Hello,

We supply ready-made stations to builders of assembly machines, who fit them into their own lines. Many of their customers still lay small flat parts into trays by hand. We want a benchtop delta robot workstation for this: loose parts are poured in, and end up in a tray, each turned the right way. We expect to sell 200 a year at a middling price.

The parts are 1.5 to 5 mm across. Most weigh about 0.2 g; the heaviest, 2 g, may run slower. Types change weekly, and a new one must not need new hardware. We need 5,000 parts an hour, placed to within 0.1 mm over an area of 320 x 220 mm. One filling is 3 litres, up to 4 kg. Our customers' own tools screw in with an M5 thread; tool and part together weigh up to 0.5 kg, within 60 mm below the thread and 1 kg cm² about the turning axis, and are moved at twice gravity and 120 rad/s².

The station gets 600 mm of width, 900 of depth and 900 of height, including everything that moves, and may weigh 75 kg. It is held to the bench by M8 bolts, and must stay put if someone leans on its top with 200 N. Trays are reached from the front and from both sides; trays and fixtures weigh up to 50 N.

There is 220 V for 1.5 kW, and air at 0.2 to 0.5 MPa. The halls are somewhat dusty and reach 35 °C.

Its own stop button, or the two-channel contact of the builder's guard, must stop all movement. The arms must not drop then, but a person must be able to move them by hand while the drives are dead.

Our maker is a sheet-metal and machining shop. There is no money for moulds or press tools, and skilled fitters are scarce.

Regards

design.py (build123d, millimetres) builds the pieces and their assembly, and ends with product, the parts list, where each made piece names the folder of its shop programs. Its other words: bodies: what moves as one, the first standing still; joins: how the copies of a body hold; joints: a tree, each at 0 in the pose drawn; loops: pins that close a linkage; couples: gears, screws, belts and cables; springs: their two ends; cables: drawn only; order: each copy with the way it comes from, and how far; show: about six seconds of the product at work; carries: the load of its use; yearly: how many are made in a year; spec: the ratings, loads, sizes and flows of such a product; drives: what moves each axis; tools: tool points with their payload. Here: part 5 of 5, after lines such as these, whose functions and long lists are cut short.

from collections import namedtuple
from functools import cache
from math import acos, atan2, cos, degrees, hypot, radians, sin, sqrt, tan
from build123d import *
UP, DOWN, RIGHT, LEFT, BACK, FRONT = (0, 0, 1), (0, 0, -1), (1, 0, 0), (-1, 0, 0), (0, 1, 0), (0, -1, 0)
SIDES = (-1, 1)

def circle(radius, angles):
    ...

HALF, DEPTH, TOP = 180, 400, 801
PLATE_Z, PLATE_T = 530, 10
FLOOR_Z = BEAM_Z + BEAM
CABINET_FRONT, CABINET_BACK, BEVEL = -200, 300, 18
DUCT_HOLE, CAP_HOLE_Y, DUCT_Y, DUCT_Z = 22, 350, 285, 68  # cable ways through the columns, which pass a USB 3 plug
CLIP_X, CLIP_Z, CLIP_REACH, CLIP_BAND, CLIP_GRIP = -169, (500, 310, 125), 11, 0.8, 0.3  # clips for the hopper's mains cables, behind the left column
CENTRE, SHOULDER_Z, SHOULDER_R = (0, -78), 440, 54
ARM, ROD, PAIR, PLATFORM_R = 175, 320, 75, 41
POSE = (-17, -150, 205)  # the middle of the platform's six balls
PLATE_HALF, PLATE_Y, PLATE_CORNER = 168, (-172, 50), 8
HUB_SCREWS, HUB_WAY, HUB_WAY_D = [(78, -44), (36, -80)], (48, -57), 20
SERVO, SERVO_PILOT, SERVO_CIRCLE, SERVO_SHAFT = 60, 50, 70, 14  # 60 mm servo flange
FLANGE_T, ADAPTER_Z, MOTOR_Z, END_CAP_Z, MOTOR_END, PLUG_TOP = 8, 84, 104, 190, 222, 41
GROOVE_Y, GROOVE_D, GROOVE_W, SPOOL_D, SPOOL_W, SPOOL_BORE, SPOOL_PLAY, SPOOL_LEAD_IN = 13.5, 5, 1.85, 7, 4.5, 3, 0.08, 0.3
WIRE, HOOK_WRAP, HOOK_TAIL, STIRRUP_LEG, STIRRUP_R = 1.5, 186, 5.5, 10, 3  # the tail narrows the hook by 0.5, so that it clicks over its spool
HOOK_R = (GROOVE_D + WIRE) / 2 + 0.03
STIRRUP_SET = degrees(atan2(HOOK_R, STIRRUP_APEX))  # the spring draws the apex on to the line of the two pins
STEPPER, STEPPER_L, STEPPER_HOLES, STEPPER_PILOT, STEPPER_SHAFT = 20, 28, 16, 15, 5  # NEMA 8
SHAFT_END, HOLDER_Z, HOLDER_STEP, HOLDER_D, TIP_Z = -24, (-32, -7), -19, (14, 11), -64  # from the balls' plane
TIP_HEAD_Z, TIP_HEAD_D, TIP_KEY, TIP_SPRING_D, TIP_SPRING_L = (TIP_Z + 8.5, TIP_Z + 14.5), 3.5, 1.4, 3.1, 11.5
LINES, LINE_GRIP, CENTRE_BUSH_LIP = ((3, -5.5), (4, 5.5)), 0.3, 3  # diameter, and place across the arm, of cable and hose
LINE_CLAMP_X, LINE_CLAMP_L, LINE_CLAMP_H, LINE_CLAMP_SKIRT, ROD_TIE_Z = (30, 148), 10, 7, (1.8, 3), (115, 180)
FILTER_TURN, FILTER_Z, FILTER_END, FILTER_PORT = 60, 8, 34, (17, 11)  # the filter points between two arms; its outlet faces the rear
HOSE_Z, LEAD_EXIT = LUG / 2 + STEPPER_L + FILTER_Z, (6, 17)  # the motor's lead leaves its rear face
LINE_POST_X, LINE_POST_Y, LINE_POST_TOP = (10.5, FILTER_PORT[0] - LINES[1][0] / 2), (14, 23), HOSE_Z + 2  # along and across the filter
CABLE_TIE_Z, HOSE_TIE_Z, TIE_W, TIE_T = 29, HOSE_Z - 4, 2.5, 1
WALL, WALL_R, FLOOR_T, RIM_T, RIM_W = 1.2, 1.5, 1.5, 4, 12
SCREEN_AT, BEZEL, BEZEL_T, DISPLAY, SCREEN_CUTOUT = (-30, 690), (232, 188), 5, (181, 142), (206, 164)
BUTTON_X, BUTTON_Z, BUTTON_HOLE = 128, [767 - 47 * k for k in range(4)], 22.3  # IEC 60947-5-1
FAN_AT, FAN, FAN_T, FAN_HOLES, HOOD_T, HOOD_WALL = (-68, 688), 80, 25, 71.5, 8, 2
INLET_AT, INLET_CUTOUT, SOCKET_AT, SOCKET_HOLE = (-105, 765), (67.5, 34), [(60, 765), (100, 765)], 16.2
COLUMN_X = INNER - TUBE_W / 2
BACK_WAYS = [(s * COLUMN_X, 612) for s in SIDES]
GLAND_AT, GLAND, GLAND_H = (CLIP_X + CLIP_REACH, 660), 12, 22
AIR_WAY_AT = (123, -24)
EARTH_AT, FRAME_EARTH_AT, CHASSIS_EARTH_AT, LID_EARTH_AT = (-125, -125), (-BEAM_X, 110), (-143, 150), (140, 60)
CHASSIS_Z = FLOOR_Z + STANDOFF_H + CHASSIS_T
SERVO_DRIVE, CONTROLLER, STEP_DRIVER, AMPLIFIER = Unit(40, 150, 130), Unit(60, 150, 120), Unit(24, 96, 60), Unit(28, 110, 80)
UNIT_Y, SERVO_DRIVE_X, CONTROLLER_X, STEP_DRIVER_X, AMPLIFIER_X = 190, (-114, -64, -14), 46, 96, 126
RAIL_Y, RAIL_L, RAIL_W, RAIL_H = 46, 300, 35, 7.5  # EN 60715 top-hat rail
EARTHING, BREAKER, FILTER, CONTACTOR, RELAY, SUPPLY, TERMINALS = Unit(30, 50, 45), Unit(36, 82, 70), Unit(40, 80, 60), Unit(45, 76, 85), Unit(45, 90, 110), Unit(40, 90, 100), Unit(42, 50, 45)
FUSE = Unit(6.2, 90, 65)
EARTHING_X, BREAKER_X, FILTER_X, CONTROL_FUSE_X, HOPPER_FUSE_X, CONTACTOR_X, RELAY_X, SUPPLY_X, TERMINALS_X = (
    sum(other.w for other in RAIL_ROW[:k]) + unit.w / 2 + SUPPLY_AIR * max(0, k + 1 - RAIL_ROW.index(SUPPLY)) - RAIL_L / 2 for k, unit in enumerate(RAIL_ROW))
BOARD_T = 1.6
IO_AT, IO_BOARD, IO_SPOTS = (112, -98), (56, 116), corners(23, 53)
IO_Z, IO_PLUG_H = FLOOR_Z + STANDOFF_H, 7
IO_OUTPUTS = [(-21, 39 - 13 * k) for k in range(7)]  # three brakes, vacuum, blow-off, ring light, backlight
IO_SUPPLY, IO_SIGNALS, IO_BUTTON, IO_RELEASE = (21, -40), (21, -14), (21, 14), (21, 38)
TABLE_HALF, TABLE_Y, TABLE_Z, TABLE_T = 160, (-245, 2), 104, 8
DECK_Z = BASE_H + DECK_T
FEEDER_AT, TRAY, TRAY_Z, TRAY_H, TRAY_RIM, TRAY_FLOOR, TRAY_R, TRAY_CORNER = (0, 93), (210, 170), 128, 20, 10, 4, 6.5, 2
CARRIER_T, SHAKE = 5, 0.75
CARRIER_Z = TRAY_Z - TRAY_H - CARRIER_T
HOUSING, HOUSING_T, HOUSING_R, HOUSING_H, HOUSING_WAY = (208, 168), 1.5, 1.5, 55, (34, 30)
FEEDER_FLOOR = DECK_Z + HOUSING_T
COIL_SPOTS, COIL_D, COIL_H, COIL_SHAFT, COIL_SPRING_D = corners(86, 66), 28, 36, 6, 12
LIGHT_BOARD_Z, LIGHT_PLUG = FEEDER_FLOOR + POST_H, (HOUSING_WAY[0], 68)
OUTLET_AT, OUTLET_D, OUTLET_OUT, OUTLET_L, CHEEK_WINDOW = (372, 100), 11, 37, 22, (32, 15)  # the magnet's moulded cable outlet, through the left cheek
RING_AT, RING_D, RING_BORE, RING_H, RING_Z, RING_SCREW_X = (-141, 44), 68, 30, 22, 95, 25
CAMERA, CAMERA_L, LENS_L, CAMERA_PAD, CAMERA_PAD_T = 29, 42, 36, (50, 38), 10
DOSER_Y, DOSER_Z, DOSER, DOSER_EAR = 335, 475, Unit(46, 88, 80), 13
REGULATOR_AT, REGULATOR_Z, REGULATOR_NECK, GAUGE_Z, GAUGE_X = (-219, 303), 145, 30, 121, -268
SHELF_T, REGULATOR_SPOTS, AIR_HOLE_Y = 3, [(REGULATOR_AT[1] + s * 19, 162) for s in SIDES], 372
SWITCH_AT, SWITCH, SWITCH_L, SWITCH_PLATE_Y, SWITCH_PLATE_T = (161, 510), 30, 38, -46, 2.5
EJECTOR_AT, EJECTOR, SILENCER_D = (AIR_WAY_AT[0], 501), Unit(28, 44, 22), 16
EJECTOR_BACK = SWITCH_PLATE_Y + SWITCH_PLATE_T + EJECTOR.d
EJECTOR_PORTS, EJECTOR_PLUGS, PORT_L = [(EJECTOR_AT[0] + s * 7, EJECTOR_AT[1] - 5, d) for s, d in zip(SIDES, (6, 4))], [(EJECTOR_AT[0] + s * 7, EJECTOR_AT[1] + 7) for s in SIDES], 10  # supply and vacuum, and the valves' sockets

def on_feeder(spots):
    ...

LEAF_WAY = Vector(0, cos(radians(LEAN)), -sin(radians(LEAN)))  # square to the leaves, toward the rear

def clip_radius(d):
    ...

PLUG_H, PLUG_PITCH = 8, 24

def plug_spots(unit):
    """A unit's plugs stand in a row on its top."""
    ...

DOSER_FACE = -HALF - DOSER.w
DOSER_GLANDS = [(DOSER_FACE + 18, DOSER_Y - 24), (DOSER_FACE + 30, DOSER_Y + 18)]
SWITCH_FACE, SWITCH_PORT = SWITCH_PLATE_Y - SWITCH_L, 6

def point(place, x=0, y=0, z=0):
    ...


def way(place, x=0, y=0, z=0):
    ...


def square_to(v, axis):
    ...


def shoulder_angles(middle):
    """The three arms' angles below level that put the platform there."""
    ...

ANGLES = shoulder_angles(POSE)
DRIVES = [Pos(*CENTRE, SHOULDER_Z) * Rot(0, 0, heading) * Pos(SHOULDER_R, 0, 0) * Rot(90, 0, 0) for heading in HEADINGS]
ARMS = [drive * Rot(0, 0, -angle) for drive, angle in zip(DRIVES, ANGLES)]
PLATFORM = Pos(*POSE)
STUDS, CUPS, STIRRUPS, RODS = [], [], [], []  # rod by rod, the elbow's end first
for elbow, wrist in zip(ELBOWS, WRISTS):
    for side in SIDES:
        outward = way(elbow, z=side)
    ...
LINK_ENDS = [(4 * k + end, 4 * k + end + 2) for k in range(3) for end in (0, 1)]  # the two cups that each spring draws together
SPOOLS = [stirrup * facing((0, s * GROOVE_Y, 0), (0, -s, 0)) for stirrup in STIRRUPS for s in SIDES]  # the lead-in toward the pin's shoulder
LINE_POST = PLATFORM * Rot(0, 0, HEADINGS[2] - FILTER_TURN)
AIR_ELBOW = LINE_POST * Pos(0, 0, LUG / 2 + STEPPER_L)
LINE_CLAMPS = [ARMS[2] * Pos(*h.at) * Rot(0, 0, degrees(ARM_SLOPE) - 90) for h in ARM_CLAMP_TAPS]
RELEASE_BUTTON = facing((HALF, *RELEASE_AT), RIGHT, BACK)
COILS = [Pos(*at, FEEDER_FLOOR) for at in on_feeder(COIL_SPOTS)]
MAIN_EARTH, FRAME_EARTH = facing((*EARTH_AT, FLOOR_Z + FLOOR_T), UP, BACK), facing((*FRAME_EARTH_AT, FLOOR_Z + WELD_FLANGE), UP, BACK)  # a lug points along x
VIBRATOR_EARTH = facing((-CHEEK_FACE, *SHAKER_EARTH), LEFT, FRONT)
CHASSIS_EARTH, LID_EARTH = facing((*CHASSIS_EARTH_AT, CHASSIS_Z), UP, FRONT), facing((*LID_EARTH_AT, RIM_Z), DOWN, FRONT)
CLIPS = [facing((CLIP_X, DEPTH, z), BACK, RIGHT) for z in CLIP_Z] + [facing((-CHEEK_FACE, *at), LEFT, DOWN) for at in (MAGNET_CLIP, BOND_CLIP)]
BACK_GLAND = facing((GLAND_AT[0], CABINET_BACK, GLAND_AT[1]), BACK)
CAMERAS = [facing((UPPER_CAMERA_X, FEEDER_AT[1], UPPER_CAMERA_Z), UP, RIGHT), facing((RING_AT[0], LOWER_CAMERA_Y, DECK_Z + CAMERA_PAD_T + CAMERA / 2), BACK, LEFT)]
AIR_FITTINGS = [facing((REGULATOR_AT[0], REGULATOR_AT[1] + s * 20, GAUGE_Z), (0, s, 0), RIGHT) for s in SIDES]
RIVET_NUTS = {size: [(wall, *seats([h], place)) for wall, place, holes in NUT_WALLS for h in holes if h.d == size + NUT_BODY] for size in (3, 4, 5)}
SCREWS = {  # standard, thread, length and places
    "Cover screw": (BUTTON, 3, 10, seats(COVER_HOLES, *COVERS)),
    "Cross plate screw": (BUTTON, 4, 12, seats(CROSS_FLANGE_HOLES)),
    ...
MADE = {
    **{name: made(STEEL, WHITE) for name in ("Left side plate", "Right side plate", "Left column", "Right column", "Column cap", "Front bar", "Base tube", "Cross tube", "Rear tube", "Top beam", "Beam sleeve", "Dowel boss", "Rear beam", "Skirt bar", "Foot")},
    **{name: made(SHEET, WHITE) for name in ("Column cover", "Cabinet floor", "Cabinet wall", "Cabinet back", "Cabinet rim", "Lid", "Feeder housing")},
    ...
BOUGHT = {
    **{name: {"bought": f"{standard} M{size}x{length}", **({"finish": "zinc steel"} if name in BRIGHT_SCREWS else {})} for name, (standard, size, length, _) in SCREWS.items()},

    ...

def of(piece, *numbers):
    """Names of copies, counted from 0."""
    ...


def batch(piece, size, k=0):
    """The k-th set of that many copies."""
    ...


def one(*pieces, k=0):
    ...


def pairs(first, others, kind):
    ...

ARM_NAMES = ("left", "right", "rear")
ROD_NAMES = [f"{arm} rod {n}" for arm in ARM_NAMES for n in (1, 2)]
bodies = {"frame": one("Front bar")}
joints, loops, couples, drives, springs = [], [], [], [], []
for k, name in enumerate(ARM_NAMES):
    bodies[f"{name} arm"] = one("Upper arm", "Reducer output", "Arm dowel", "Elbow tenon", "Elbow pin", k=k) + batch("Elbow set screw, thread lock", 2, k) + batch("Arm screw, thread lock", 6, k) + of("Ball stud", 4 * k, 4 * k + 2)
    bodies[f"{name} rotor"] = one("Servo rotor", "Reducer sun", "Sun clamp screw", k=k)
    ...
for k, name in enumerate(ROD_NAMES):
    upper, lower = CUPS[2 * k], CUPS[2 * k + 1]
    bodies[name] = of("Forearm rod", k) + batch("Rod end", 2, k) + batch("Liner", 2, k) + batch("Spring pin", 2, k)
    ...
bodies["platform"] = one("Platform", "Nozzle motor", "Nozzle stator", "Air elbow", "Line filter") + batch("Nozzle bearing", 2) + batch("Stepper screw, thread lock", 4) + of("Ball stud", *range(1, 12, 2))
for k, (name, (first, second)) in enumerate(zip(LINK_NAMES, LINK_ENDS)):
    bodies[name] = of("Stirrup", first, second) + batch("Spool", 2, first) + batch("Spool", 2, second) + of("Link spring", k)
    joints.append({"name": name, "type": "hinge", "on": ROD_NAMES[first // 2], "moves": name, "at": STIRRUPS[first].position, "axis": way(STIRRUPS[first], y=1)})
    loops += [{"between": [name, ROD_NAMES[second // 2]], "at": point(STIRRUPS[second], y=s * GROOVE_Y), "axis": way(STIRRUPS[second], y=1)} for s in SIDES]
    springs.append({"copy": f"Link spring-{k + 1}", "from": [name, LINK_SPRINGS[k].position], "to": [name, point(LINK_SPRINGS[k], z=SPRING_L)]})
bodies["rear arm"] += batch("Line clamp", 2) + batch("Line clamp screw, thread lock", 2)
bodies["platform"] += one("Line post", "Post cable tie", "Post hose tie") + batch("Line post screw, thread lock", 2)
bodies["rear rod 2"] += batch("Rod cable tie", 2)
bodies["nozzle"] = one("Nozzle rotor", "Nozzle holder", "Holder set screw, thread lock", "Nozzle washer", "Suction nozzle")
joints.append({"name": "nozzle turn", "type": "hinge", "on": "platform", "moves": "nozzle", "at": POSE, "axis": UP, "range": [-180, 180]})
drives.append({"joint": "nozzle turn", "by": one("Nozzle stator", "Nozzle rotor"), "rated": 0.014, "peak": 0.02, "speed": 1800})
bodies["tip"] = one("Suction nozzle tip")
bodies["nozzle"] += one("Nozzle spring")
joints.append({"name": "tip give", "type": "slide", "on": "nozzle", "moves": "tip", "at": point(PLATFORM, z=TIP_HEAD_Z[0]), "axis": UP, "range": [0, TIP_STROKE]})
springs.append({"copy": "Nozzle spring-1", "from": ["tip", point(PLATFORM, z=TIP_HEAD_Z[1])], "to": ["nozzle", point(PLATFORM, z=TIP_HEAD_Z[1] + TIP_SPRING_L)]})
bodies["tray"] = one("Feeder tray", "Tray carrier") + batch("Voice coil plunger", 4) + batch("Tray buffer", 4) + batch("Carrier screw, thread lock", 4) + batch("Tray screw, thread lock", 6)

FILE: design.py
joints.append({"name": "tray shake", "type": "slide", "on": "frame", "moves": "tray", "at": (*FEEDER_AT, CARRIER_Z), "axis": UP, "range": [-SHAKE, SHAKE]})  # with its coils out of step it also rocks, and so moves the parts along
drives.append({"joint": "tray shake", "by": one("Voice coil", "Voice coil plunger"), "rated": 32, "peak": 64, "speed": 300})
springs += [{"copy": f"Tray spring-{k + 1}", "from": ["frame", point(coil, z=COIL_H)], "to": ["tray", point(coil, z=CARRIER_Z - FEEDER_FLOOR)]} for k, coil in enumerate(COILS)]

# ---------------------------------------------------------------- joins
joins = []
SIDE_PLATES = one("Left side plate", "Right side plate")
RAIL_UNITS = one("Earth terminal block", "Circuit breaker", "Mains filter") + batch("Fuse terminal", 2) + one("Contactor", "Safety relay", "Power supply", "Terminal block")
for k, (post, plate) in enumerate(zip(one("Left column", "Right column"), SIDE_PLATES)):  # MIG fillets and stitches, ground flush outside
    tube, beam, cap = one("Base tube", "Top beam", "Column cap", k=k)
    joins += pairs(tube, one("Front bar", "Cross tube", "Rear tube") + [post], "weld") + pairs(post, ["Cross tube-2", "Rear tube-1", beam, cap], "weld")
    joins += pairs(beam, one("Rear beam", "Skirt bar") + batch("Beam sleeve", 3, k) + of("Dowel boss", k), "weld") + pairs(plate, [tube, post, beam, *batch("Foot", 2, k)], "weld")
joins += pairs("Cabinet wall-1", one("Cabinet floor", "Cabinet back", "Cabinet rim"), "weld") + pairs("Cabinet back-1", one("Cabinet floor", "Cabinet rim"), "weld")  # TIG stitches
joins += [[end, side, "weld"] for end in one("Hopper front", "Hopper back") for side in batch("Hopper side", 2)] + pairs("Chute back-1", batch("Chute side", 2), "weld")  # TIG seams
joins += pairs("Cabinet floor-1", batch("Chassis standoff", 4) + batch("Board standoff", 4) + one("Earth stud"), "press")
joins += [[f"M{size} rivet nut-{k + 1}", wall, "crimp"] for size, nuts in RIVET_NUTS.items() for k, (wall, _) in enumerate(nuts)]  # upset behind the wall, after coating
joins += [[*one("Plate dowel", "Dowel boss", k=k), "press"] for k in range(2)]
joins += [["Earth stud-2", "Lid-1", "press"], ["Frame earth stud-1", "Top beam-1", "weld"]] + pairs("Robot plate-1", batch("Hub dowel", 2), "press") + [[grille, "Cabinet back-1", "snap"] for grille in batch("Intake grille", 2)]
joins += pairs("Hub-1", batch("Cable bush", 3) + one("Centre bush"), "press") + [[f"Vent hood-{k // 4 + 1}", f"Hood insert-{k + 1}", "press"] for k in range(8)]
joins += pairs("Line post-1", one("Post cable tie", "Post hose tie"), "tie") + [[tie, "Forearm rod-6", "tie"] for tie in batch("Rod cable tie", 2)]
joins += pairs("Mounting rail-1", RAIL_UNITS, "clamp")  # each by its own sprung clip, which also comes off from above
joins += [["Mains inlet-1", "Cabinet back-1", "snap"], ["Mirror-1", "Mirror wedge-1", "glue"], ["Touch panel glass-1", "Touch panel-1", "glue"]]
joins += [["Line filter-1", "Air elbow-1", "press"]]  # a push-in collet
for k in range(3):
    joins += pairs(f"Drive bracket-{k + 1}", batch("Bracket dowel", 2, k), "press")
    joins += [[*one("Arm dowel", "Reducer output", k=k), "press"], [*one("Reducer sun", "Servo rotor", k=k), "clamp"]]
for k in range(12):
    joins += pairs(f"Rod end-{k + 1}", one("Liner", "Spring pin", k=k), "press") + [[f"Rod end-{k + 1}", f"Forearm rod-{k // 2 + 1}", "glue"]] + pairs(f"Stirrup-{k + 1}", batch("Spool", 2, k), "snap")


# ---------------------------------------------------------------- order of assembly
def put(copies, side=UP, travel=60):
    return {"put": copies, "from": side, "travel": travel}


def via(copies, *moves):
    return {"put": copies, "path": [Vector(move) for move in moves]}


def drive_in(name, numbers=None, travel=None):
    """One step for each direction in which these screws go in."""
    length, places, steps = SCREWS[name][2], SCREWS[name][3], {}
    for n in numbers or range(len(places)):
        steps.setdefault(tuple(round(v, 5) + 0.0 for v in way(places[n], z=1)), []).append(n)
    return [put(of(name, *these), side, travel or length + 10) for side, these in steps.items()]


def aside(name, steps, *moves):
    """A group that is built on the bench, and then goes in as one."""
    return [{"group": name, "steps": steps}, via([f"@{name}"], *moves)]


def start(*copies):
    return {"put": list(copies)}


def drive_steps(k):
    out, arm = way(DRIVES[k], z=1), ARMS[k]
    reducer = one("Reducer housing", "Reducer output", "Reducer sun", "Output seal", k=k) + batch("Output bearing", 2, k)
    motor = one("Servo housing", "Servo stator", "Servo rotor", "Servo front bearing", "Servo rear bearing", "Servo brake", "Servo encoder", "Servo end cap", k=k)
    upper_arm = [start(f"Upper arm-{k + 1}"), put(of("Elbow tenon", k), way(arm, x=1), 30), put(of("Elbow set screw, thread lock", 2 * k), way(arm, y=1), 15),
                 put(of("Elbow pin", k), way(arm, x=1), 30), put(of("Elbow set screw, thread lock", 2 * k + 1), way(arm, y=-1), 15),
                 *(put(of("Ball stud", n), way(STUDS[n], z=1), 20) for n in (4 * k, 4 * k + 2))]
    return [start(f"Drive bracket-{k + 1}"), put(batch("Bracket dowel", 2, k), UP, 20), put(reducer, out, 40), *drive_in("Reducer screw, thread lock", range(4 * k, 4 * k + 4)), put(motor, out, 40), *drive_in("Sun clamp screw", [k], 40),
            *drive_in("Motor screw, thread lock", range(4 * k, 4 * k + 4), 130),
            put(of("Arm dowel", k), -out, 20), *aside(f"{ARM_NAMES[k]} upper arm", upper_arm, out * -70), *drive_in("Arm screw, thread lock", range(6 * k, 6 * k + 6))]


def rod_steps(k):
    steps = [start(f"Forearm rod-{k + 1}")]
    for n in (2 * k, 2 * k + 1):
        end = [start(f"Rod end-{n + 1}"), put(of("Liner", n), way(CUPS[n], x=1), 20), put(of("Spring pin", n), way(CUPS[n], y=1), 40)]
        steps += aside(f"rod end {n + 1}", end, way(CUPS[n], z=-40))
    return aside(ROD_NAMES[k], steps, way(CUPS[2 * k], x=-9), way(DRIVES[k // 2], x=1) * 30 + Vector(0, 0, -30))


def hook_on(n):
    """A stirrup comes in over its spools, drops behind them, and is drawn forward."""
    place = STIRRUPS[n] * Rot(0, STIRRUP_SET, 0)
    return via(of("Stirrup", n), way(place, x=-HOOK_TAIL - HOOK_R), way(CUPS[n], z=SPOOL_D + 1), way(STIRRUPS[n], x=25), square_to(way(DRIVES[n // 4], x=1), way(CUPS[n], z=1)) * 80)


frame_steps = [start("Front bar-1"), put(batch("Base tube", 2)), put(one("Cross tube")), put(one("Rear tube")), put(one("Left column", "Right column")), put(of("Cross tube", 1)), put(batch("Column cap", 2)),
               put(batch("Top beam", 2)), put(batch("Beam sleeve", 6) + batch("Dowel boss", 2), DOWN), put(one("Frame earth stud")), put(one("Rear beam")), put(one("Skirt bar"), FRONT),
               *(put(copies, (s, 0, 0)) for k, s in enumerate(SIDES) for copies in ([SIDE_PLATES[k]], batch("Foot", 2, k)))]
plate_steps = [start("Robot plate-1"), put(batch("Hub dowel", 2), UP, 25), put(one("Hub"), DOWN), *drive_in("Hub screw"), put(batch("Cable bush", 3), DOWN, 20), put(one("Centre bush"), UP, 40)]
platform_steps = [start("Platform-1"), *(put(of("Ball stud", n), way(STUDS[n], z=1), 9) for n in range(1, 12, 2)), put(one("Nozzle motor", "Nozzle stator", "Nozzle rotor") + batch("Nozzle bearing", 2)), *drive_in("Stepper screw, thread lock"),
                  put(one("Line post")), *drive_in("Line post screw, thread lock"),
                  put(one("Nozzle holder"), DOWN, 30), put(one("Holder set screw, thread lock"), RIGHT, 15), put(one("Nozzle washer"), DOWN, 15), put(one("Suction nozzle", "Suction nozzle tip", "Nozzle spring"), DOWN, 15), put(one("Air elbow"), UP, 15), put(one("Line filter"), way(AIR_ELBOW, x=1), 15)]
light_steps = [start("Light stand-1"), put(one("Ring light", "Ring light lens")), *drive_in("Ring light screw")]
lower_camera_steps = [start("Camera pad-1"), put(one("Lower camera")), *drive_in("Lower camera screw"), put(of("Lens", 1), FRONT, 15)]
deck_steps = [start("Deck-1"), put(one("Mirror wedge")), *drive_in("Wedge screw"), put(one("Mirror"), (0, 1, 1), 30), *aside("lower camera", lower_camera_steps, (0, 10, 0), (0, 0, 60)), *drive_in("Camera pad screw"),
              *aside("ring light", light_steps, (0, -70, 0)), *drive_in("Light stand screw")]
housing_steps = [start("Feeder housing-1"), put(of("Floor grommet", 5), BACK, 15), *(put(one("Voice coil", "Voice coil plunger", k=k), UP, 70) for k in range(4)), *drive_in("Coil screw, thread lock")]
feeder_steps = [*aside("feeder housing", housing_steps, (0, 0, 60)), put(batch("Board post", 4), UP, 70), put(one("Backlight board")),
                put(batch("Diffuser spacer", 4)), put(one("Diffuser")), *drive_in("Diffuser screw"), put(batch("Tray buffer", 4)), put(batch("Tray spring", 4)), put(one("Tray carrier")), *drive_in("Carrier screw, thread lock"),
                put(one("Feeder tray")), *drive_in("Tray screw, thread lock", travel=30)]
shaker_top_steps = [start("Vibrator top-1"), put(one("Armature"), DOWN), *drive_in("Armature screw, thread lock")]
chute_wall_steps = [start("Chute back-1"), put(of("Chute side", 0), LEFT), put(of("Chute side", 1), RIGHT)]
chute_steps = [start("Chute floor-1"), *aside("chute walls", chute_wall_steps, (0, 0, 30)), *drive_in("Chute side screw, thread lock")]
shaker_base_steps = [start("Vibrator base-1"), put(one("Electromagnet")), *drive_in("Magnet screw, thread lock"),
                     put(of("Vibrator leaf", 1), LEAF_WAY, 20), put(of("Leaf clamp", 2), LEAF_WAY, 20), *drive_in("Leaf screw, thread lock", (4, 5))]
shaker_steps = [put(batch("Rubber buffer", 4)), *aside("vibrator base", shaker_base_steps, (0, 0, 60)), *drive_in("Buffer screw, thread lock"),
                *aside("vibrator top", shaker_top_steps, (0, -10, 0), (0, 0, 60)), put(of("Vibrator leaf", 0), -LEAF_WAY, 20),
                put(batch("Leaf clamp", 2), -LEAF_WAY, 20), put(of("Leaf clamp", 3), LEAF_WAY, 20), *drive_in("Leaf screw, thread lock", (0, 1, 2, 3, 6, 7)),
                put(one("Counterweight"), BACK), *drive_in("Counterweight screw, thread lock", travel=80), *(put(of("Vibrator cheek", k), (s, 0, 0), 30) for k, s in enumerate(SIDES)), *drive_in("Cheek screw, thread lock"),
                put(of("Earth washer", 1), LEFT, 15), put(of("Earth lug", 1), LEFT, 15), *drive_in("Earth screw, thread lock"),
                put(of("Cable clip", 3) + one("Earth wire clip"), LEFT, 15), *drive_in("Vibrator clip screw, thread lock")]
chute_fitting_steps = [put(one("Chute carrier")), *aside("chute", chute_steps, (0, 0, 60)), *drive_in("Chute screw, thread lock"), put(one("Chute gate")), *drive_in("Gate screw, thread lock")]
hopper_steps = [start("Hopper front-1"), put(batch("Hopper side", 2), BACK), put(one("Hopper back"), BACK)]
table_steps = [start("Table bracket-1"), put(one("Gusset"), FRONT), *drive_in("Gusset screw")]
top_steps = [start("Table-1"), put(one("Rear fence"), BACK), put(one("Left fence"), LEFT), *drive_in("Fence screw")]
regulator_steps = [start("Regulator bracket-1"), put(one("Air regulator", "Filter bowl", "Filter element", "Bowl drain", "Pressure gauge", "Gauge stem", "Gauge dial", "Air inlet elbow", "Air fitting"), DOWN), put(one("Regulator nut"))]
vacuum_steps = [start("Switch bracket-1"), put(one("Vacuum switch", "Vacuum switch display", "Vacuum switch set-point display"), FRONT), put(one("Vacuum ejector"), BACK), *drive_in("Air unit screw")]
camera_steps = [start("Camera hanger-1"), put(one("Upper camera"), BACK), *drive_in("Upper camera screw"), put(one("Lens"), DOWN)]
chassis_steps = [start("Chassis-1"), put(one("Mounting rail")), *drive_in("Rail screw"), put(of("Earth washer", 3)), put(of("Earth lug", 3)), *drive_in("Chassis earth screw"),
                 *(put([unit], RIGHT, RAIL_L) for unit in RAIL_UNITS)]
lid_steps = [start("Lid-1"), put(of("Earth stud", 1)), *(put(copies, DOWN, 20) for copies in (of("Earth washer", 4), of("Earth lug", 4), of("Earth nut", 1)))]
cabinet_steps = [start("Cabinet floor-1"), put(batch("Chassis standoff", 4) + batch("Board standoff", 4) + one("Earth stud"), DOWN, 20),
                 put(one("Cabinet wall")), put(one("Cabinet back"), BACK), put(one("Cabinet rim")), put(batch("Floor grommet", 5), DOWN, 15), put(batch("Back grommet", 2), BACK, 15),
                 put(batch("Blanking plug", 6), UP, 15), put(batch("Intake grille", 2) + one("Cable gland"), BACK, 20), put(one("Gland nut"), FRONT, 15),
                 put(one("Touch panel", "Touch panel glass"), FRONT), *drive_in("Screen screw", travel=60), put(one("Stop button", "Stop mushroom"), FRONT),
                 *(put(of("Push button", k) + one(cap), FRONT) for k, cap in enumerate(("Yellow cap", "Red cap", "Green cap"))), put(batch("Button nut", 4), BACK, 50),
                 put(one("Mains inlet"), BACK, 40), put(batch("Panel socket", 2), BACK, 30), put(batch("Socket nut", 2), FRONT, 25),
                 *(step for k, s in enumerate(SIDES) for step in (*aside(f"hood {k + 1}", [start(f"Vent hood-{k + 1}"), put(batch("Hood insert", 4, k), (-s, 0, 0), 10)], (s * 20, 0, 0)),
                                                             put(of("Fan", k), (-s, 0, 0), 40), *drive_in("Fan screw", range(4 * k, 4 * k + 4), 40))),
                 put(one("Brake release button", "Brake release cap"), RIGHT), put(of("Button nut", 4), LEFT, 50)]

order = [
    *frame_steps, *(put(of(f"M{size} rivet nut", k), way(place, z=1), 15) for size, nuts in RIVET_NUTS.items() for k, (_, place) in enumerate(nuts)),
    put(batch("Column grommet", 2), UP, 15), put(of("Column grommet", 2), RIGHT, 15), put(of("Column grommet", 3) + one("Hose grommet"), LEFT, 15),
    put(batch("Plate dowel", 2), DOWN, 20), *aside("robot plate", plate_steps, (0, 0, -60)), put(batch("Plate washer", 6), UP, 20), *drive_in("Plate screw, thread lock"),
    *aside("vacuum unit", vacuum_steps, (0, 0, -60)), *drive_in("Switch bracket screw", travel=11), *aside("upper camera", camera_steps, (0, 0, 10), (0, 45, 0), (0, 0, -120)), *drive_in("Hanger screw"),
    *(step for k in range(3) for step in (*aside(f"{ARM_NAMES[k]} drive", drive_steps(k), (0, 0, -120)), *drive_in("Bracket screw", range(2 * k, 2 * k + 2), 80))),
    put(batch("Column cover", 2), RIGHT, 20), put(batch("Column cover", 2, 1), LEFT, 20), *drive_in("Cover screw"), put(batch("Cable clip", 3), BACK, 15), *drive_in("Clip screw"),
    *aside("deck", deck_steps, (0, 0, 80)), *drive_in("Deck screw", travel=90), *shaker_steps, *feeder_steps, *chute_fitting_steps,
    put(one("Cross plate"), FRONT, 100), put(batch("Cross plate shim", 2), FRONT, 80), *drive_in("Cross plate screw"), *aside("hopper", hopper_steps, (0, 0, 10), (0, 200, 0)), *drive_in("Hopper screw"),
    *aside("table bracket", table_steps, (0, -60, 0)), *drive_in("Table bracket screw"), *aside("table", top_steps, (0, 0, 60)), *drive_in("Table screw"),
    *aside("regulator", regulator_steps, (-60, 0, 0)), *drive_in("Regulator screw"), put(one("Hook"), LEFT), *drive_in("Hook screw"),
    put(one("Hopper controller", "Controller keypad", "Controller display", "Controller plug", "Controller socket") + batch("Controller gland", 2), LEFT), *drive_in("Controller screw"),
    *rod_steps(0), *aside("platform", platform_steps, way(CUPS[1], x=9), (0, 0, -30)), *(step for k in range(1, 6) for step in rod_steps(k)),
    *(put(of("Spool", n), way(spool, z=-1), 10) for n, spool in enumerate(SPOOLS)), *(hook_on(n) for n in range(12)),
    *(put(of("Link spring", k), square_to(way(DRIVES[k // 2], x=1), way(CUPS[first], z=1)), 25) for k, (first, _) in enumerate(LINK_ENDS)),
    *(put(of("Line clamp", k), way(clamp, y=1), 10) for k, clamp in enumerate(LINE_CLAMPS)), *drive_in("Line clamp screw, thread lock", travel=15),
    {"put": batch("Rod cable tie", 2) + one("Post cable tie", "Post hose tie"), "in_place": "tied"},
    *aside("cabinet", cabinet_steps, (0, 0, 60)), *drive_in("Cabinet screw", travel=240),
    *(put(copies, UP, 240) for k, n in ((0, 0), (2, 2)) for copies in (of("Earth washer", k), of("Earth lug", k), of("Earth nut", n))), via(one("Output board"), (0, 0, 15), (-60, 60, 0), (0, 0, 230)), *drive_in("Board screw"),
    *aside("chassis", chassis_steps, (0, 0, 20), (0, -30, 0), (0, 0, 230)), *drive_in("Chassis screw", travel=230),
    via(batch("Servo driver", 3) + one("Motion controller", "Stepper driver", "Coil amplifier"), (0, 0, 15), (0, -7, 0), (0, 0, 220)), *drive_in("Unit screw, thread lock", travel=60), *aside("lid", lid_steps, (0, 0, 60)), *drive_in("Lid screw"),
]


# ---------------------------------------------------------------- cables and hoses
def lead(d, finish, *course):
    """A cable through these corners, each rounded to 3.5 diameters. A corner on a moving body is (body, point)."""
    bodies = [c[0] if isinstance(c[0], str) else "frame" for c in (tuple(c) for c in course)]
    spots = [Vector(c if body == "frame" else c[1]) for c, body in zip(course, bodies)]
    runs = [b - a for a, b in zip(spots, spots[1:])]
    through = [[bodies[0], spots[0], runs[0].normalized()]]
    for body, spot, a, b in zip(bodies[1:], spots[1:], runs, runs[1:]):
        reach = 3.5 * d * tan(radians(a.get_angle(b)) / 2)
        through += [[body, spot - a.normalized() * reach, a.normalized()], [body, spot + b.normalized() * reach, b.normalized()]] if reach > 1 else [[body, spot, (a + b).normalized()]]
    return {"d": d, "finish": finish, "through": through + [[bodies[-1], spots[-1], runs[-1].normalized()]]}


def plug(x, unit, k, shift=0):
    return x + shift, UNIT_Y + plug_spots(unit)[k], CHASSIS_Z + unit.h + PLUG_H


def terminal(x, unit, end, shift=0):
    return x + shift, RAIL_Y + end * (unit.d / 2 - 8), CHASSIS_Z + unit.h


def fuse(x, end, pole):
    """A fuse terminal's live or neutral; the supply comes in at the end 1."""
    return x, RAIL_Y + end * (FUSE.d / 2 - 9 - pole), CHASSIS_Z + FUSE.h


def lug(earth, beyond=0):
    return point(earth, 16 + beyond, 0, 3)


def socket_on_board(at):
    return IO_AT[0] + at[0], IO_AT[1] + at[1], IO_Z + BOARD_T + IO_PLUG_H


def rise(spot, z):
    """From a terminal up to the height z."""
    return [spot, (*tuple(spot)[:2], z)]


def drop(spot, z):
    return rise(spot, z)[::-1]


def jumper(d, finish, a, b, z):
    return lead(d, finish, *rise(a, z), *drop(b, z))


def from_wall(d, finish, a, clear, b, z):
    """From the back of a part in the front or rear wall, that far along y, and on to a terminal."""
    return lead(d, finish, a, (a[0], a[1] + clear, a[2]), *([(a[0], a[1] + clear, z)] if z != a[2] else []), *drop(b, z))


def into_column(side, u, v, z, y):
    """From the height z in the cabinet, out at the back and down through the column's cap; (u, v) is the place in the grommets."""
    x, out = side * COLUMN_X + u, BACK_WAYS[0][1] + v
    return [(x, y, z), (x, y, out), (x, CAP_HOLE_Y + v, out), (x, CAP_HOLE_Y + v, PLATE_Z - 25)]


def out_of_column(side, u, v, reach):
    return [(side * (COLUMN_X + 4), DUCT_Y + u, DUCT_Z + 60), (side * (COLUMN_X + 4), DUCT_Y + u, DUCT_Z + v), (side * reach, DUCT_Y + u, DUCT_Z + v)]

def in_clip(k, d=6, along=0):
    return point(CLIPS[k], CLIP_REACH, 0, clip_radius(d)) + Vector(0, along, 0)


def under_gland(k, z):
    """From a gland of the hopper controller down to the height z."""
    return rise((*DOSER_GLANDS[k], DOSER_Z - DOSER.h / 2), z)


def to_ejector(x, z, out, y, over):
    """From the height over, in the gap above the robot plate, down behind it at y and forward to the ejector."""
    return [(x, y, over), (x, y, z), (x, EJECTOR_BACK + out, z)]


LIVE, NEUTRAL, PROTECTIVE, PLUS, MINUS = "brown plastic", "#5aa0e6 plastic", "green plastic", "red plastic", "#1e2878 plastic"
SHEATH, SIGNAL, BUS, HOSE, SAFETY = "black rubber", "grey plastic", "#6a4ca0 plastic", "black plastic", "#e8c414 plastic"
POLES = ((LIVE, -5), (NEUTRAL, 5))
INLET_BACK = (INLET_AT[0], CABINET_BACK - 24, INLET_AT[1])
PANEL_PLUGS = [(SCREEN_AT[0] + s * 30, CABINET_FRONT + 42, SCREEN_AT[1] + 50) for s in SIDES]
BUTTON_BACKS = [(BUTTON_X, CABINET_FRONT + 42, z) for z in BUTTON_Z]
RAIL_24V = [terminal(TERMINALS_X, TERMINALS, end, 5 * k - 17.5) for end in SIDES for k in range(8)]
OUTPUTS = [socket_on_board(at) for at in IO_OUTPUTS]
FEEDER_WAY = (FEEDER_AT[0] + HOUSING_WAY[0], FEEDER_AT[1] + HOUSING[1] / 2, DECK_Z + HOUSING_WAY[1])
RAIL_PE = [terminal(EARTHING_X, EARTHING, end, 5 * k - 12.5) for end in SIDES for k in range(6)]
HOPPER_CORES = point(BACK_GLAND, z=-40)  # where the sheath of the hopper's cable ends
LEFT_WAYS, RIGHT_WAYS = circle(4.5, range(90, 450, 90)), circle(4, range(90, 450, 72))

BEHIND_COLUMN = tuple(in_clip(0))[:2]
earth_leads = [
    lead(3, PROTECTIVE, (INLET_BACK[0] - 15, *INLET_BACK[1:]), *drop(RAIL_PE[8], INLET_AT[1])),
    lead(3, PROTECTIVE, *rise(RAIL_PE[0], 655), (RAIL_PE[0][0], -20, 655), (EARTH_AT[0], -85, FLOOR_Z + 4.5), lug(MAIN_EARTH)),
    lead(3, PROTECTIVE, *rise(RAIL_PE[6], 655), *drop(lug(FRAME_EARTH, 14), 655), lug(FRAME_EARTH)),
    lead(3, PROTECTIVE, *rise(RAIL_PE[7], 650), *drop(lug(CHASSIS_EARTH, 25), 650), lug(CHASSIS_EARTH)),
    lead(3, PROTECTIVE, *rise(RAIL_PE[1], 700), (-100, -60, 740), (60, -110, 790), (LID_EARTH_AT[0], -60, lug(LID_EARTH).Z), lug(LID_EARTH)),  # slack to lay the lid aside
    jumper(3, PROTECTIVE, RAIL_PE[2], terminal(FILTER_X, FILTER, -1, 14), 698), jumper(3, PROTECTIVE, RAIL_PE[9], terminal(SUPPLY_X, SUPPLY, 1, 14), 738),
    *(jumper(3, PROTECTIVE, RAIL_PE[3 + k], plug(x, SERVO_DRIVE, 0, 6), 742 + 4 * k) for k, x in enumerate(SERVO_DRIVE_X)),
    lead(2.5, PROTECTIVE, *rise(RAIL_PE[10], 690), (GLAND_AT[0], 100, 690), (GLAND_AT[0], 220, GLAND_AT[1]), HOPPER_CORES),
    lead(3, PROTECTIVE, *rise(RAIL_PE[11], 670), *into_column(-1, 0, 0, 670, 180), *out_of_column(-1, 4, 2, 110), (-75, DUCT_Y + 4, 56),
         in_clip(4, 3, -60), in_clip(4, 3, 7), lug(VIBRATOR_EARTH)),  # slack before the clip, for the vibrator
]
mains_leads = [
    *(lead(3, colour, (INLET_BACK[0] + u, *INLET_BACK[1:]), *drop(terminal(BREAKER_X, BREAKER, 1, u), INLET_AT[1])) for colour, u in POLES),
    *(jumper(3, colour, terminal(BREAKER_X, BREAKER, -1, u), terminal(FILTER_X, FILTER, -1, -u), 685 - u) for colour, u in POLES),
    *(jumper(3, colour, terminal(FILTER_X, FILTER, 1, 10 + u), terminal(CONTACTOR_X, CONTACTOR, 1, -u), 700 - u) for colour, u in POLES),
    *(jumper(3, colour, terminal(FILTER_X, FILTER, 1, u - 5), terminal(SUPPLY_X, SUPPLY, 1, -u), 730 - u) for colour, u in POLES),
    *(jumper(3, colour, terminal(CONTACTOR_X, CONTACTOR, -1, 8 * k - 18 + u * 0.4), plug(x, SERVO_DRIVE, 0, u * 0.4 - 3), 756) for k, x in enumerate(SERVO_DRIVE_X) for colour, u in POLES),
    *(jumper(3, colour, terminal(FILTER_X, FILTER, 1, u * 0.4 - 16), fuse(CONTROL_FUSE_X, 1, u), 690 - u) for colour, u in POLES),
    *(jumper(3, colour, terminal(CONTACTOR_X, CONTACTOR, -1, 6 + u * 0.4), fuse(HOPPER_FUSE_X, 1, u), 715 - u) for colour, u in POLES),
    jumper(4, SHEATH, fuse(CONTROL_FUSE_X, -1, 0), plug(SERVO_DRIVE_X[0], SERVO_DRIVE, 3, -5), 750),
    *(jumper(4, SHEATH, plug(a, SERVO_DRIVE, 3, 5), plug(b, SERVO_DRIVE, 3, -5), 745) for a, b in zip(SERVO_DRIVE_X, SERVO_DRIVE_X[1:])),
    *(lead(2.5, colour, *rise(fuse(HOPPER_FUSE_X, -1, u), 708), (GLAND_AT[0] + u / 2, 60, 708), (GLAND_AT[0] + u / 2, 220, GLAND_AT[1]), HOPPER_CORES) for colour, u in POLES),
    lead(6, SHEATH, HOPPER_CORES, (*BEHIND_COLUMN, GLAND_AT[1]), in_clip(0), (*BEHIND_COLUMN, 440), (DOSER_GLANDS[1][0], DEPTH + 14, 395), *under_gland(1, 395)[::-1]),
    lead(6, SHEATH, *under_gland(0, 380), (DOSER_GLANDS[0][0], DEPTH + 14, 380), (*BEHIND_COLUMN, 360), in_clip(1), in_clip(2), (*BEHIND_COLUMN, 62),
         (-110, DEPTH + 60, 62), in_clip(3, along=55), in_clip(3, along=-6), (-OUTLET_OUT, OUTLET_AT[0] + OUTLET_L, OUTLET_AT[1])),  # slack between the last two clips, for the vibrator
]
low_voltage_leads = [
    *(jumper(3, colour, terminal(SUPPLY_X, SUPPLY, -1, 8 + u), RAIL_24V[k], 708 - u) for k, (colour, u) in enumerate(((PLUS, 4), (MINUS, -4)))),
    jumper(4, SIGNAL, RAIL_24V[8], plug(CONTROLLER_X, CONTROLLER, 0, 6), 738),
    *(jumper(4, SIGNAL, RAIL_24V[9 + k], terminal(RELAY_X, RELAY, 1, 19 - 5 * k), 722 + 5 * k) for k in range(3)),  # the relay's own supply, and those that it switches
    jumper(4, SIGNAL, RAIL_24V[7], socket_on_board(IO_SUPPLY), 660),
    from_wall(4, SIGNAL, PANEL_PLUGS[1], 40, RAIL_24V[2], PANEL_PLUGS[1][2]),
    *(jumper(1.5, colour, Vector(RAIL_24V[4 + k]) + (0, u, 0), (s * (HALF - WALL - FAN_T / 2), FAN_AT[0] + u, FAN_AT[1] + FAN / 2 - 0.5), 748) for k, s in enumerate(SIDES) for colour, u in ((PLUS, 1), (MINUS, -1))),
]
safety_leads = [
    from_wall(4, SAFETY, BUTTON_BACKS[0], 30, terminal(RELAY_X, RELAY, -1, 18), BUTTON_Z[0]),  # stop button, two channels
    from_wall(4, SAFETY, (SOCKET_AT[0][0], CABINET_BACK - 16, SOCKET_AT[0][1]), -30, terminal(RELAY_X, RELAY, 1, -12), SOCKET_AT[0][1]),  # guard, two channels
    from_wall(3, SAFETY, BUTTON_BACKS[1], 16, terminal(RELAY_X, RELAY, -1, 10), 760),  # reset
    jumper(3, SAFETY, terminal(RELAY_X, RELAY, -1, -12), terminal(CONTACTOR_X, CONTACTOR, -1, 12), 720),  # coil
    jumper(3, SAFETY, terminal(RELAY_X, RELAY, -1, -6), terminal(CONTACTOR_X, CONTACTOR, -1, 18), 725),  # mirror contact, in series with the reset
    jumper(3, SAFETY, terminal(RELAY_X, RELAY, -1), socket_on_board(IO_RELEASE), 728),  # brakes
    lead(4, SAFETY, point(RELEASE_BUTTON, z=-42), point(RELEASE_BUTTON, z=-66), point(RELEASE_BUTTON, z=-66) - Vector(0, 0, 60), *drop(socket_on_board(IO_BUTTON), 640)),  # brake release, four cores
    jumper(4, SAFETY, terminal(RELAY_X, RELAY, 1, -18), plug(SERVO_DRIVE_X[2], SERVO_DRIVE, 4, 5), 750),  # STO, two channels
    *(jumper(4, SAFETY, plug(a, SERVO_DRIVE, 4, -5), plug(b, SERVO_DRIVE, 4, 5), 745) for b, a in zip(SERVO_DRIVE_X, SERVO_DRIVE_X[1:])),
    jumper(4, SAFETY, terminal(RELAY_X, RELAY, 1, -1), plug(STEP_DRIVER_X, STEP_DRIVER, 0), 742), jumper(4, SAFETY, terminal(RELAY_X, RELAY, 1, 4), plug(AMPLIFIER_X, AMPLIFIER, 0), 746),  # 24 V
    jumper(3, SAFETY, terminal(RELAY_X, RELAY, 1, -6), plug(CONTROLLER_X, CONTROLLER, 1, -6), 750),  # signal contact
]
signal_leads = [
    *(from_wall(3, SIGNAL, back, 21 + 5 * k, plug(CONTROLLER_X, CONTROLLER, 1, 6 * k), 772) for k, back in enumerate(BUTTON_BACKS[2:])),
    from_wall(5, SIGNAL, PANEL_PLUGS[0], 40, plug(CONTROLLER_X, CONTROLLER, 0, -6), PANEL_PLUGS[0][2]),
    from_wall(4, BUS, (SOCKET_AT[1][0], CABINET_BACK - 16, SOCKET_AT[1][1]), -20, plug(CONTROLLER_X, CONTROLLER, 5, 6), SOCKET_AT[1][1]),
    jumper(4, BUS, plug(CONTROLLER_X, CONTROLLER, 5, -6), plug(SERVO_DRIVE_X[2], SERVO_DRIVE, 5, 5), 745),
    *(jumper(4, BUS, plug(a, SERVO_DRIVE, 5, -5), plug(b, SERVO_DRIVE, 5, 5), 745) for b, a in zip(SERVO_DRIVE_X, SERVO_DRIVE_X[1:])),
    jumper(4, BUS, plug(CONTROLLER_X, CONTROLLER, 4, 6), plug(STEP_DRIVER_X, STEP_DRIVER, 3), 735), jumper(4, BUS, plug(CONTROLLER_X, CONTROLLER, 3, 6), plug(AMPLIFIER_X, AMPLIFIER, 1), 742),
    jumper(5, SIGNAL, plug(CONTROLLER_X, CONTROLLER, 2, 6), socket_on_board(IO_SIGNALS), 778),
    lead(3, SHEATH, *rise(plug(CONTROLLER_X, CONTROLLER, 4, -6), 778), *into_column(-1, *LEFT_WAYS[0], 778, 226)[:2], *rise((LEFT_WAYS[0][0] - COLUMN_X, DOSER_Y - 8, BACK_WAYS[0][1] + LEFT_WAYS[0][1]), 537),
         *drop((DOSER_FACE + 8, DOSER_Y - 8, DOSER_Z + DOSER.h / 2 + 5), 537)),
    lead(3, SIGNAL, *rise(plug(CONTROLLER_X, CONTROLLER, 2, 0), 784), *drop((AIR_WAY_AT[0] + 5, AIR_WAY_AT[1] + 3, 519), 784), (SWITCH_AT[0], AIR_WAY_AT[1] + 3, SWITCH_AT[1] + 3), (SWITCH_AT[0], SWITCH_PLATE_Y + SWITCH_PORT, SWITCH_AT[1] + 3)),
]
motor_leads = []
for k, (drive, x) in enumerate(zip(DRIVES, SERVO_DRIVE_X)):
    for d, colour, u, end, z in ((6, SHEATH, -4, plug(x, SERVO_DRIVE, 1), 764), (5, SHEATH, 1.6, plug(x, SERVO_DRIVE, 2), 772), (3, SHEATH, 5.7, OUTPUTS[k], 620 + 5 * k)):
        bend = point(drive, HUB_WAY[0] - SHOULDER_R + u, SERVO / 2 + 5, -HUB_WAY[1])
        motor_leads.append(lead(d, colour, point(drive, HUB_WAY[0] - SHOULDER_R + u, SERVO / 2 + 5, END_CAP_Z), *rise(bend, z), *drop(end, z)))
camera_and_light_leads = [
    lead(4, SHEATH, *rise(point(CAMERAS[0], z=CAMERA_L + 6), 565), *rise((CENTRE[0] + 3, CENTRE[1] + 3, 565), 784), *drop(plug(CONTROLLER_X, CONTROLLER, 2, -6), 784)),
    lead(4, SHEATH, *rise(plug(CONTROLLER_X, CONTROLLER, 3, -6), 786), *into_column(-1, *LEFT_WAYS[1], 786, 202), *out_of_column(-1, -3, 2, 115), (RING_AT[0], 210, point(CAMERAS[1]).Z), point(CAMERAS[1], z=CAMERA_L + 6)),
    lead(3, SHEATH, *rise(OUTPUTS[5], 640), (-140, -14, 640), *into_column(-1, *LEFT_WAYS[3], 640, 20), *out_of_column(-1, 0, -4, 105), (-112, 200, 66), (-112, 120, 66), (RING_AT[0] + 18, RING_AT[1] + 52, RING_Z + 5), (RING_AT[0] + 11, RING_AT[1] + 32, RING_Z + 5)),
    lead(3, SHEATH, *rise(OUTPUTS[6], 644), (145, -20, 644), *into_column(1, *RIGHT_WAYS[0], 644, 20), *out_of_column(1, 0, 5, 110), (FEEDER_WAY[0], 225, FEEDER_WAY[2] + 6), (FEEDER_WAY[0], FEEDER_AT[1] + LIGHT_PLUG[1] + 5, FEEDER_WAY[2] + 6)),
]
coil_leads = []
for k, ((x, y), (u, v)) in enumerate(zip(on_feeder(COIL_SPOTS), ((-4.8, -1), (-1.7, -3.5), (1.7, -3.5), (4.8, -1)))):
    side, z = x / abs(x), FEEDER_WAY[2] - 12
    coil_leads.append(lead(3, SHEATH, *rise(plug(AMPLIFIER_X, AMPLIFIER, 2 + k // 2, 8 * (k % 2) - 4), 700 + 4 * k), *into_column(1, *RIGHT_WAYS[k + 1], 700 + 4 * k, 215 + 5 * k), *out_of_column(1, u, v, 110),
                           (FEEDER_WAY[0] + u, 225, FEEDER_WAY[2] + v), (FEEDER_WAY[0] + u, FEEDER_WAY[1] - 12, FEEDER_WAY[2] + v), (FEEDER_WAY[0] + u, FEEDER_AT[1] + (y - FEEDER_AT[1]) / 3, z),
                           (x, FEEDER_AT[1] + (y - FEEDER_AT[1]) / 3, z), (x, y - COIL_D / 2 * (1 if y > FEEDER_AT[1] else -1), z)))


def down_the_arm(d, u):
    """From the centre bush in a loop over the shoulder, through the rear arm's clamps, round the elbow and down the right rear rod; u is to the side."""
    shoulder = [point(DRIVES[2], x, y, u) for x, y in ((-SHOULDER_R, 8), (-26, 8), (-26, 40), (8, 40))]
    arm = [point(LINE_CLAMPS[k], x, d / 2 - LINE_GRIP / 2, u) for k, x in ((0, -14), (1, 12))] + [point(ARMS[2], ARM + 6, 26, u), point(ARMS[2], ARM + 36, 8, u + 10)]
    rod = [point(CUPS[10], x, ROD_BACK * (y + u * 0.4), z) for x, y, z in ((16, 34, 46), (9.5, 0, ROD_TIE_Z[0] - 15), (9.5, 0, ROD_TIE_Z[1] + 12), (16, 30, ROD - 95))]
    return [*shoulder, *(("rear arm", p) for p in arm), *(("rear rod 2", p) for p in rod)]


def on_platform(*spots):
    return [("platform", point(LINE_POST, *spot)) for spot in spots]


ROD_BACK = 1 if way(CUPS[10], y=1).Y > 0 else -1
ON_POST = (LINE_POST_X[0] - LINES[0][0] / 2, sum(LINE_POST_Y) / 2 + 1)
nozzle_leads = [
    lead(3, SHEATH, *rise(plug(STEP_DRIVER_X, STEP_DRIVER, 1), 766), (*tuple(down_the_arm(*LINES[0])[0])[:2], 766), *down_the_arm(*LINES[0]),
         *on_platform((ON_POST[0], 48, 90), (ON_POST[0] - 6, ON_POST[1], 72), (*ON_POST, CABLE_TIE_Z + 2), (*ON_POST, LEAD_EXIT[1])), ("platform", point(PLATFORM, LEAD_EXIT[0], STEPPER / 2 - 2, LEAD_EXIT[1]))),
    lead(4, HOSE, *to_ejector(*EJECTOR_PORTS[1][:2], 2, PLATE_Y[1] + 16, 558)[::-1], (*tuple(down_the_arm(*LINES[1])[0])[:2], 558), *down_the_arm(*LINES[1]),
         *on_platform((FILTER_PORT[0], 44, 92), (FILTER_PORT[0], 38, HOSE_Z), (*FILTER_PORT, HOSE_Z))),
]
air_leads = [
    lead(6, "#2864c8 plastic", point(AIR_FITTINGS[1], z=10), (REGULATOR_AT[0], AIR_HOLE_Y, GAUGE_Z), (-COLUMN_X, AIR_HOLE_Y, GAUGE_Z), (-COLUMN_X, AIR_HOLE_Y, 400), *into_column(-1, *LEFT_WAYS[2], 0, -12)[:0:-1], *drop((AIR_WAY_AT[0] - 3, AIR_WAY_AT[1] - 3, 556), 630),
         *to_ejector(*EJECTOR_PORTS[0][:2], 2, PLATE_Y[1] + 16, 556)),
    lead(4, HOSE, (SWITCH_AT[0], SWITCH_PLATE_Y + SWITCH_PORT, SWITCH_AT[1] - 2), (SWITCH_AT[0], -16, SWITCH_AT[1] - 2), (EJECTOR_AT[0] + EJECTOR.w / 2, -16, SWITCH_AT[1] - 2)),
    *(lead(3, SIGNAL, *rise(OUTPUTS[3 + k], 612 + 4 * k), *drop((AIR_WAY_AT[0] + 4 * k - 3, AIR_WAY_AT[1] + 5, 547), 612 + 4 * k), *to_ejector(*at, PORT_L / 2, PLATE_Y[1] + 7, 547)) for k, at in enumerate(EJECTOR_PLUGS)),
]

#   From the filter: the 24 V supply (0.8 A), the contactor, and a T2A fuse terminal for the servo drivers' control supply (0.3 A in 2 x 0.5 mm2, so that the encoders stay on).
#   From the contactor: three servo drivers (2.8 A rated, 8.5 A peak), each with a 6 mm power cable (4 x 0.75 mm2) and a 5 mm encoder cable to its motor, and a T2A fuse terminal for the hopper controller (1.5 A).
#   Every mains wire that only the breaker protects is 2.5 mm2; the thinner ones begin at the fuses.
#   The hopper's two 6 mm cables (3 x 1 mm2: live, neutral and earth) run behind the left column: cabinet gland, clip, controller's gland; and controller's gland, three clips, and with its sheath on into the potted magnet.
# Earth: from the inlet to the earth terminal block, and from there a 2.5 mm2 wire each to the cabinet's stud, the frame's welded stud, the chassis, the lid, the filter, the supply and the three servo drivers,
#   and a fine-stranded one down the left column, through a clip, to the lug on the vibrator's cheek. The earth core of the hopper's cable starts there too, bonds the controller's case inside it, and runs on to the magnet's core.
# 24 V, 6.3 A from the supply, 5.7 A drawn, through the fused terminal block in 4 mm two-core cables:
#   controller 1.5 A with both cameras (4 mm USB cables), touch panel 0.5 A (5 mm video and touch cable), safety relay, contactor coil and STO inputs 0.3 A, fans 0.2 A (two wires each), output board 1.5 A;
#   and through the safety relay the stepper driver, 0.5 A (3 mm motor and encoder cable down the rear arm), and the coil amplifier, 1.2 A (a 3 mm cable to each voice coil).
# The output board switches three brakes (0.3 A each, with an 18 V clamp so that they close fast), the vacuum and blow-off valves (0.05 A each), the ring light (0.13 A) and the backlight (0.2 A), in 3 mm cables.
#   Each kind of lead has its own plug: JST VH for the supply, and XH with 2 poles for valves and lights, 3 for brakes, 4 for the release button, 5 for the safety relay's contact and 8 for the controller.
# The stop button and the guard socket open the safety relay on two channels, and it stops every drive. Its five contacts open: the contactor's coil (servo and hopper power), each of the servo drivers' two STO inputs,
#   the 24 V of stepper driver and coil amplifier, and the 24 V of the brakes, which then close. Its signal contact tells the controller.
#   It closes again only on the yellow button, and only if the contactor's mirror contact shows that the contactor has dropped.
# While the brake release button is held, one of its contacts gives the three brakes 24 V and the other their return, through a diode each on the output board.
#   It needs neither controller nor safety relay: with the stop pressed or the guard open the drives stay dead, and the arms are moved by hand, to free them or to set the gauge pin.
# The red and green buttons, the vacuum switch and the hopper's run signal are on the controller's I/O plugs; EtherCAT links it to all drivers.
# Air, 0.2 to 0.5 MPa: a 6 mm hose from the regulator to the ejector, and 4 mm hoses on to the vacuum switch and the nozzle.
cables = earth_leads + mains_leads + low_voltage_leads + safety_leads + signal_leads + motor_leads + camera_and_light_leads + coil_leads + nozzle_leads + air_leads


# ---------------------------------------------------------------- one cycle: shake, pick, show the part to the lower camera, place
def nozzle_to(x, y, z, turn_to, seconds):
    moves = {f"{name} shoulder": round(to - now, 2) for name, to, now in zip(ARM_NAMES, shoulder_angles((x, y, z - TIP_Z)), ANGLES)}
    return {"move": {**moves, "nozzle turn": turn_to}, "seconds": seconds}


PICK, PLACE, TRAVEL_Z = (30, 70), (90, -160), 142
show = [
    *({"move": {"tray shake": z}, "seconds": 0.1} for z in (SHAKE, -SHAKE, SHAKE, -SHAKE, 0)), {"light": True, "seconds": 0.2},
    nozzle_to(10, -40, TRAVEL_Z + 15, -45, 0.5), nozzle_to(*PICK, TRAVEL_Z, -90, 0.5), nozzle_to(*PICK, TRAY_Z - TRAY_H + TRAY_FLOOR + 1, -90, 0.4), nozzle_to(*PICK, TRAVEL_Z, -90, 0.4),
    nozzle_to(-60, 55, TRAVEL_Z + 15, -45, 0.4), nozzle_to(*RING_AT, TRAVEL_Z, 0, 0.4),
    nozzle_to(-70, -30, TRAVEL_Z + 15, 40, 0.4), nozzle_to(10, -100, TRAVEL_Z + 15, 80, 0.4), nozzle_to(*PLACE, TRAVEL_Z, 120, 0.4),
    nozzle_to(*PLACE, TABLE_Z + 1, 120, 0.4), nozzle_to(*PLACE, TRAVEL_Z, 120, 0.4), nozzle_to(*POSE[:2], POSE[2] + TIP_Z, 0, 0.7),
]

product = {
    "name": "Benchtop delta robot workstation",
    "yearly": 200,
    "pieces": {**{name: {"folder": name.lower().replace(" ", "_"), **piece} for name, piece in MADE.items()}, **BOUGHT},
    "bodies": bodies,
    "joins": joins,
    "joints": joints,
    "loops": loops,
    "couples": couples,
    "springs": springs,
    "drives": drives,
    # Tools screw into the M5 port of the nozzle holder, so they turn with the fourth axis and draw their vacuum through its shaft.
    "tools": [{"on": "Nozzle holder-1", "at": point(PLATFORM, z=HOLDER_Z[0]), "payload_kg": 0.5}, {"on": "Suction nozzle tip-1", "at": point(PLATFORM, z=TIP_Z), "payload_kg": 0.002}],
    "cables": cables,
    "order": order,
    "show": show,
    "carries": [{"on": ["Table-1"], "newtons": 50}],
    "spec": {"size": [505, 738, 805], "grams": 60000, "volts": 220, "watts": 1500,
             "flows": [{"of": "air", "bar": 0.9, "in": point(PLATFORM, z=TIP_HEAD_Z[1] + TIP_SPRING_L + 1), "out": point(AIR_ELBOW, FILTER_PORT[0], FILTER_PORT[1] - 2, FILTER_Z), "bore": 2}]},  # a vacuum of 0.9 bar
}
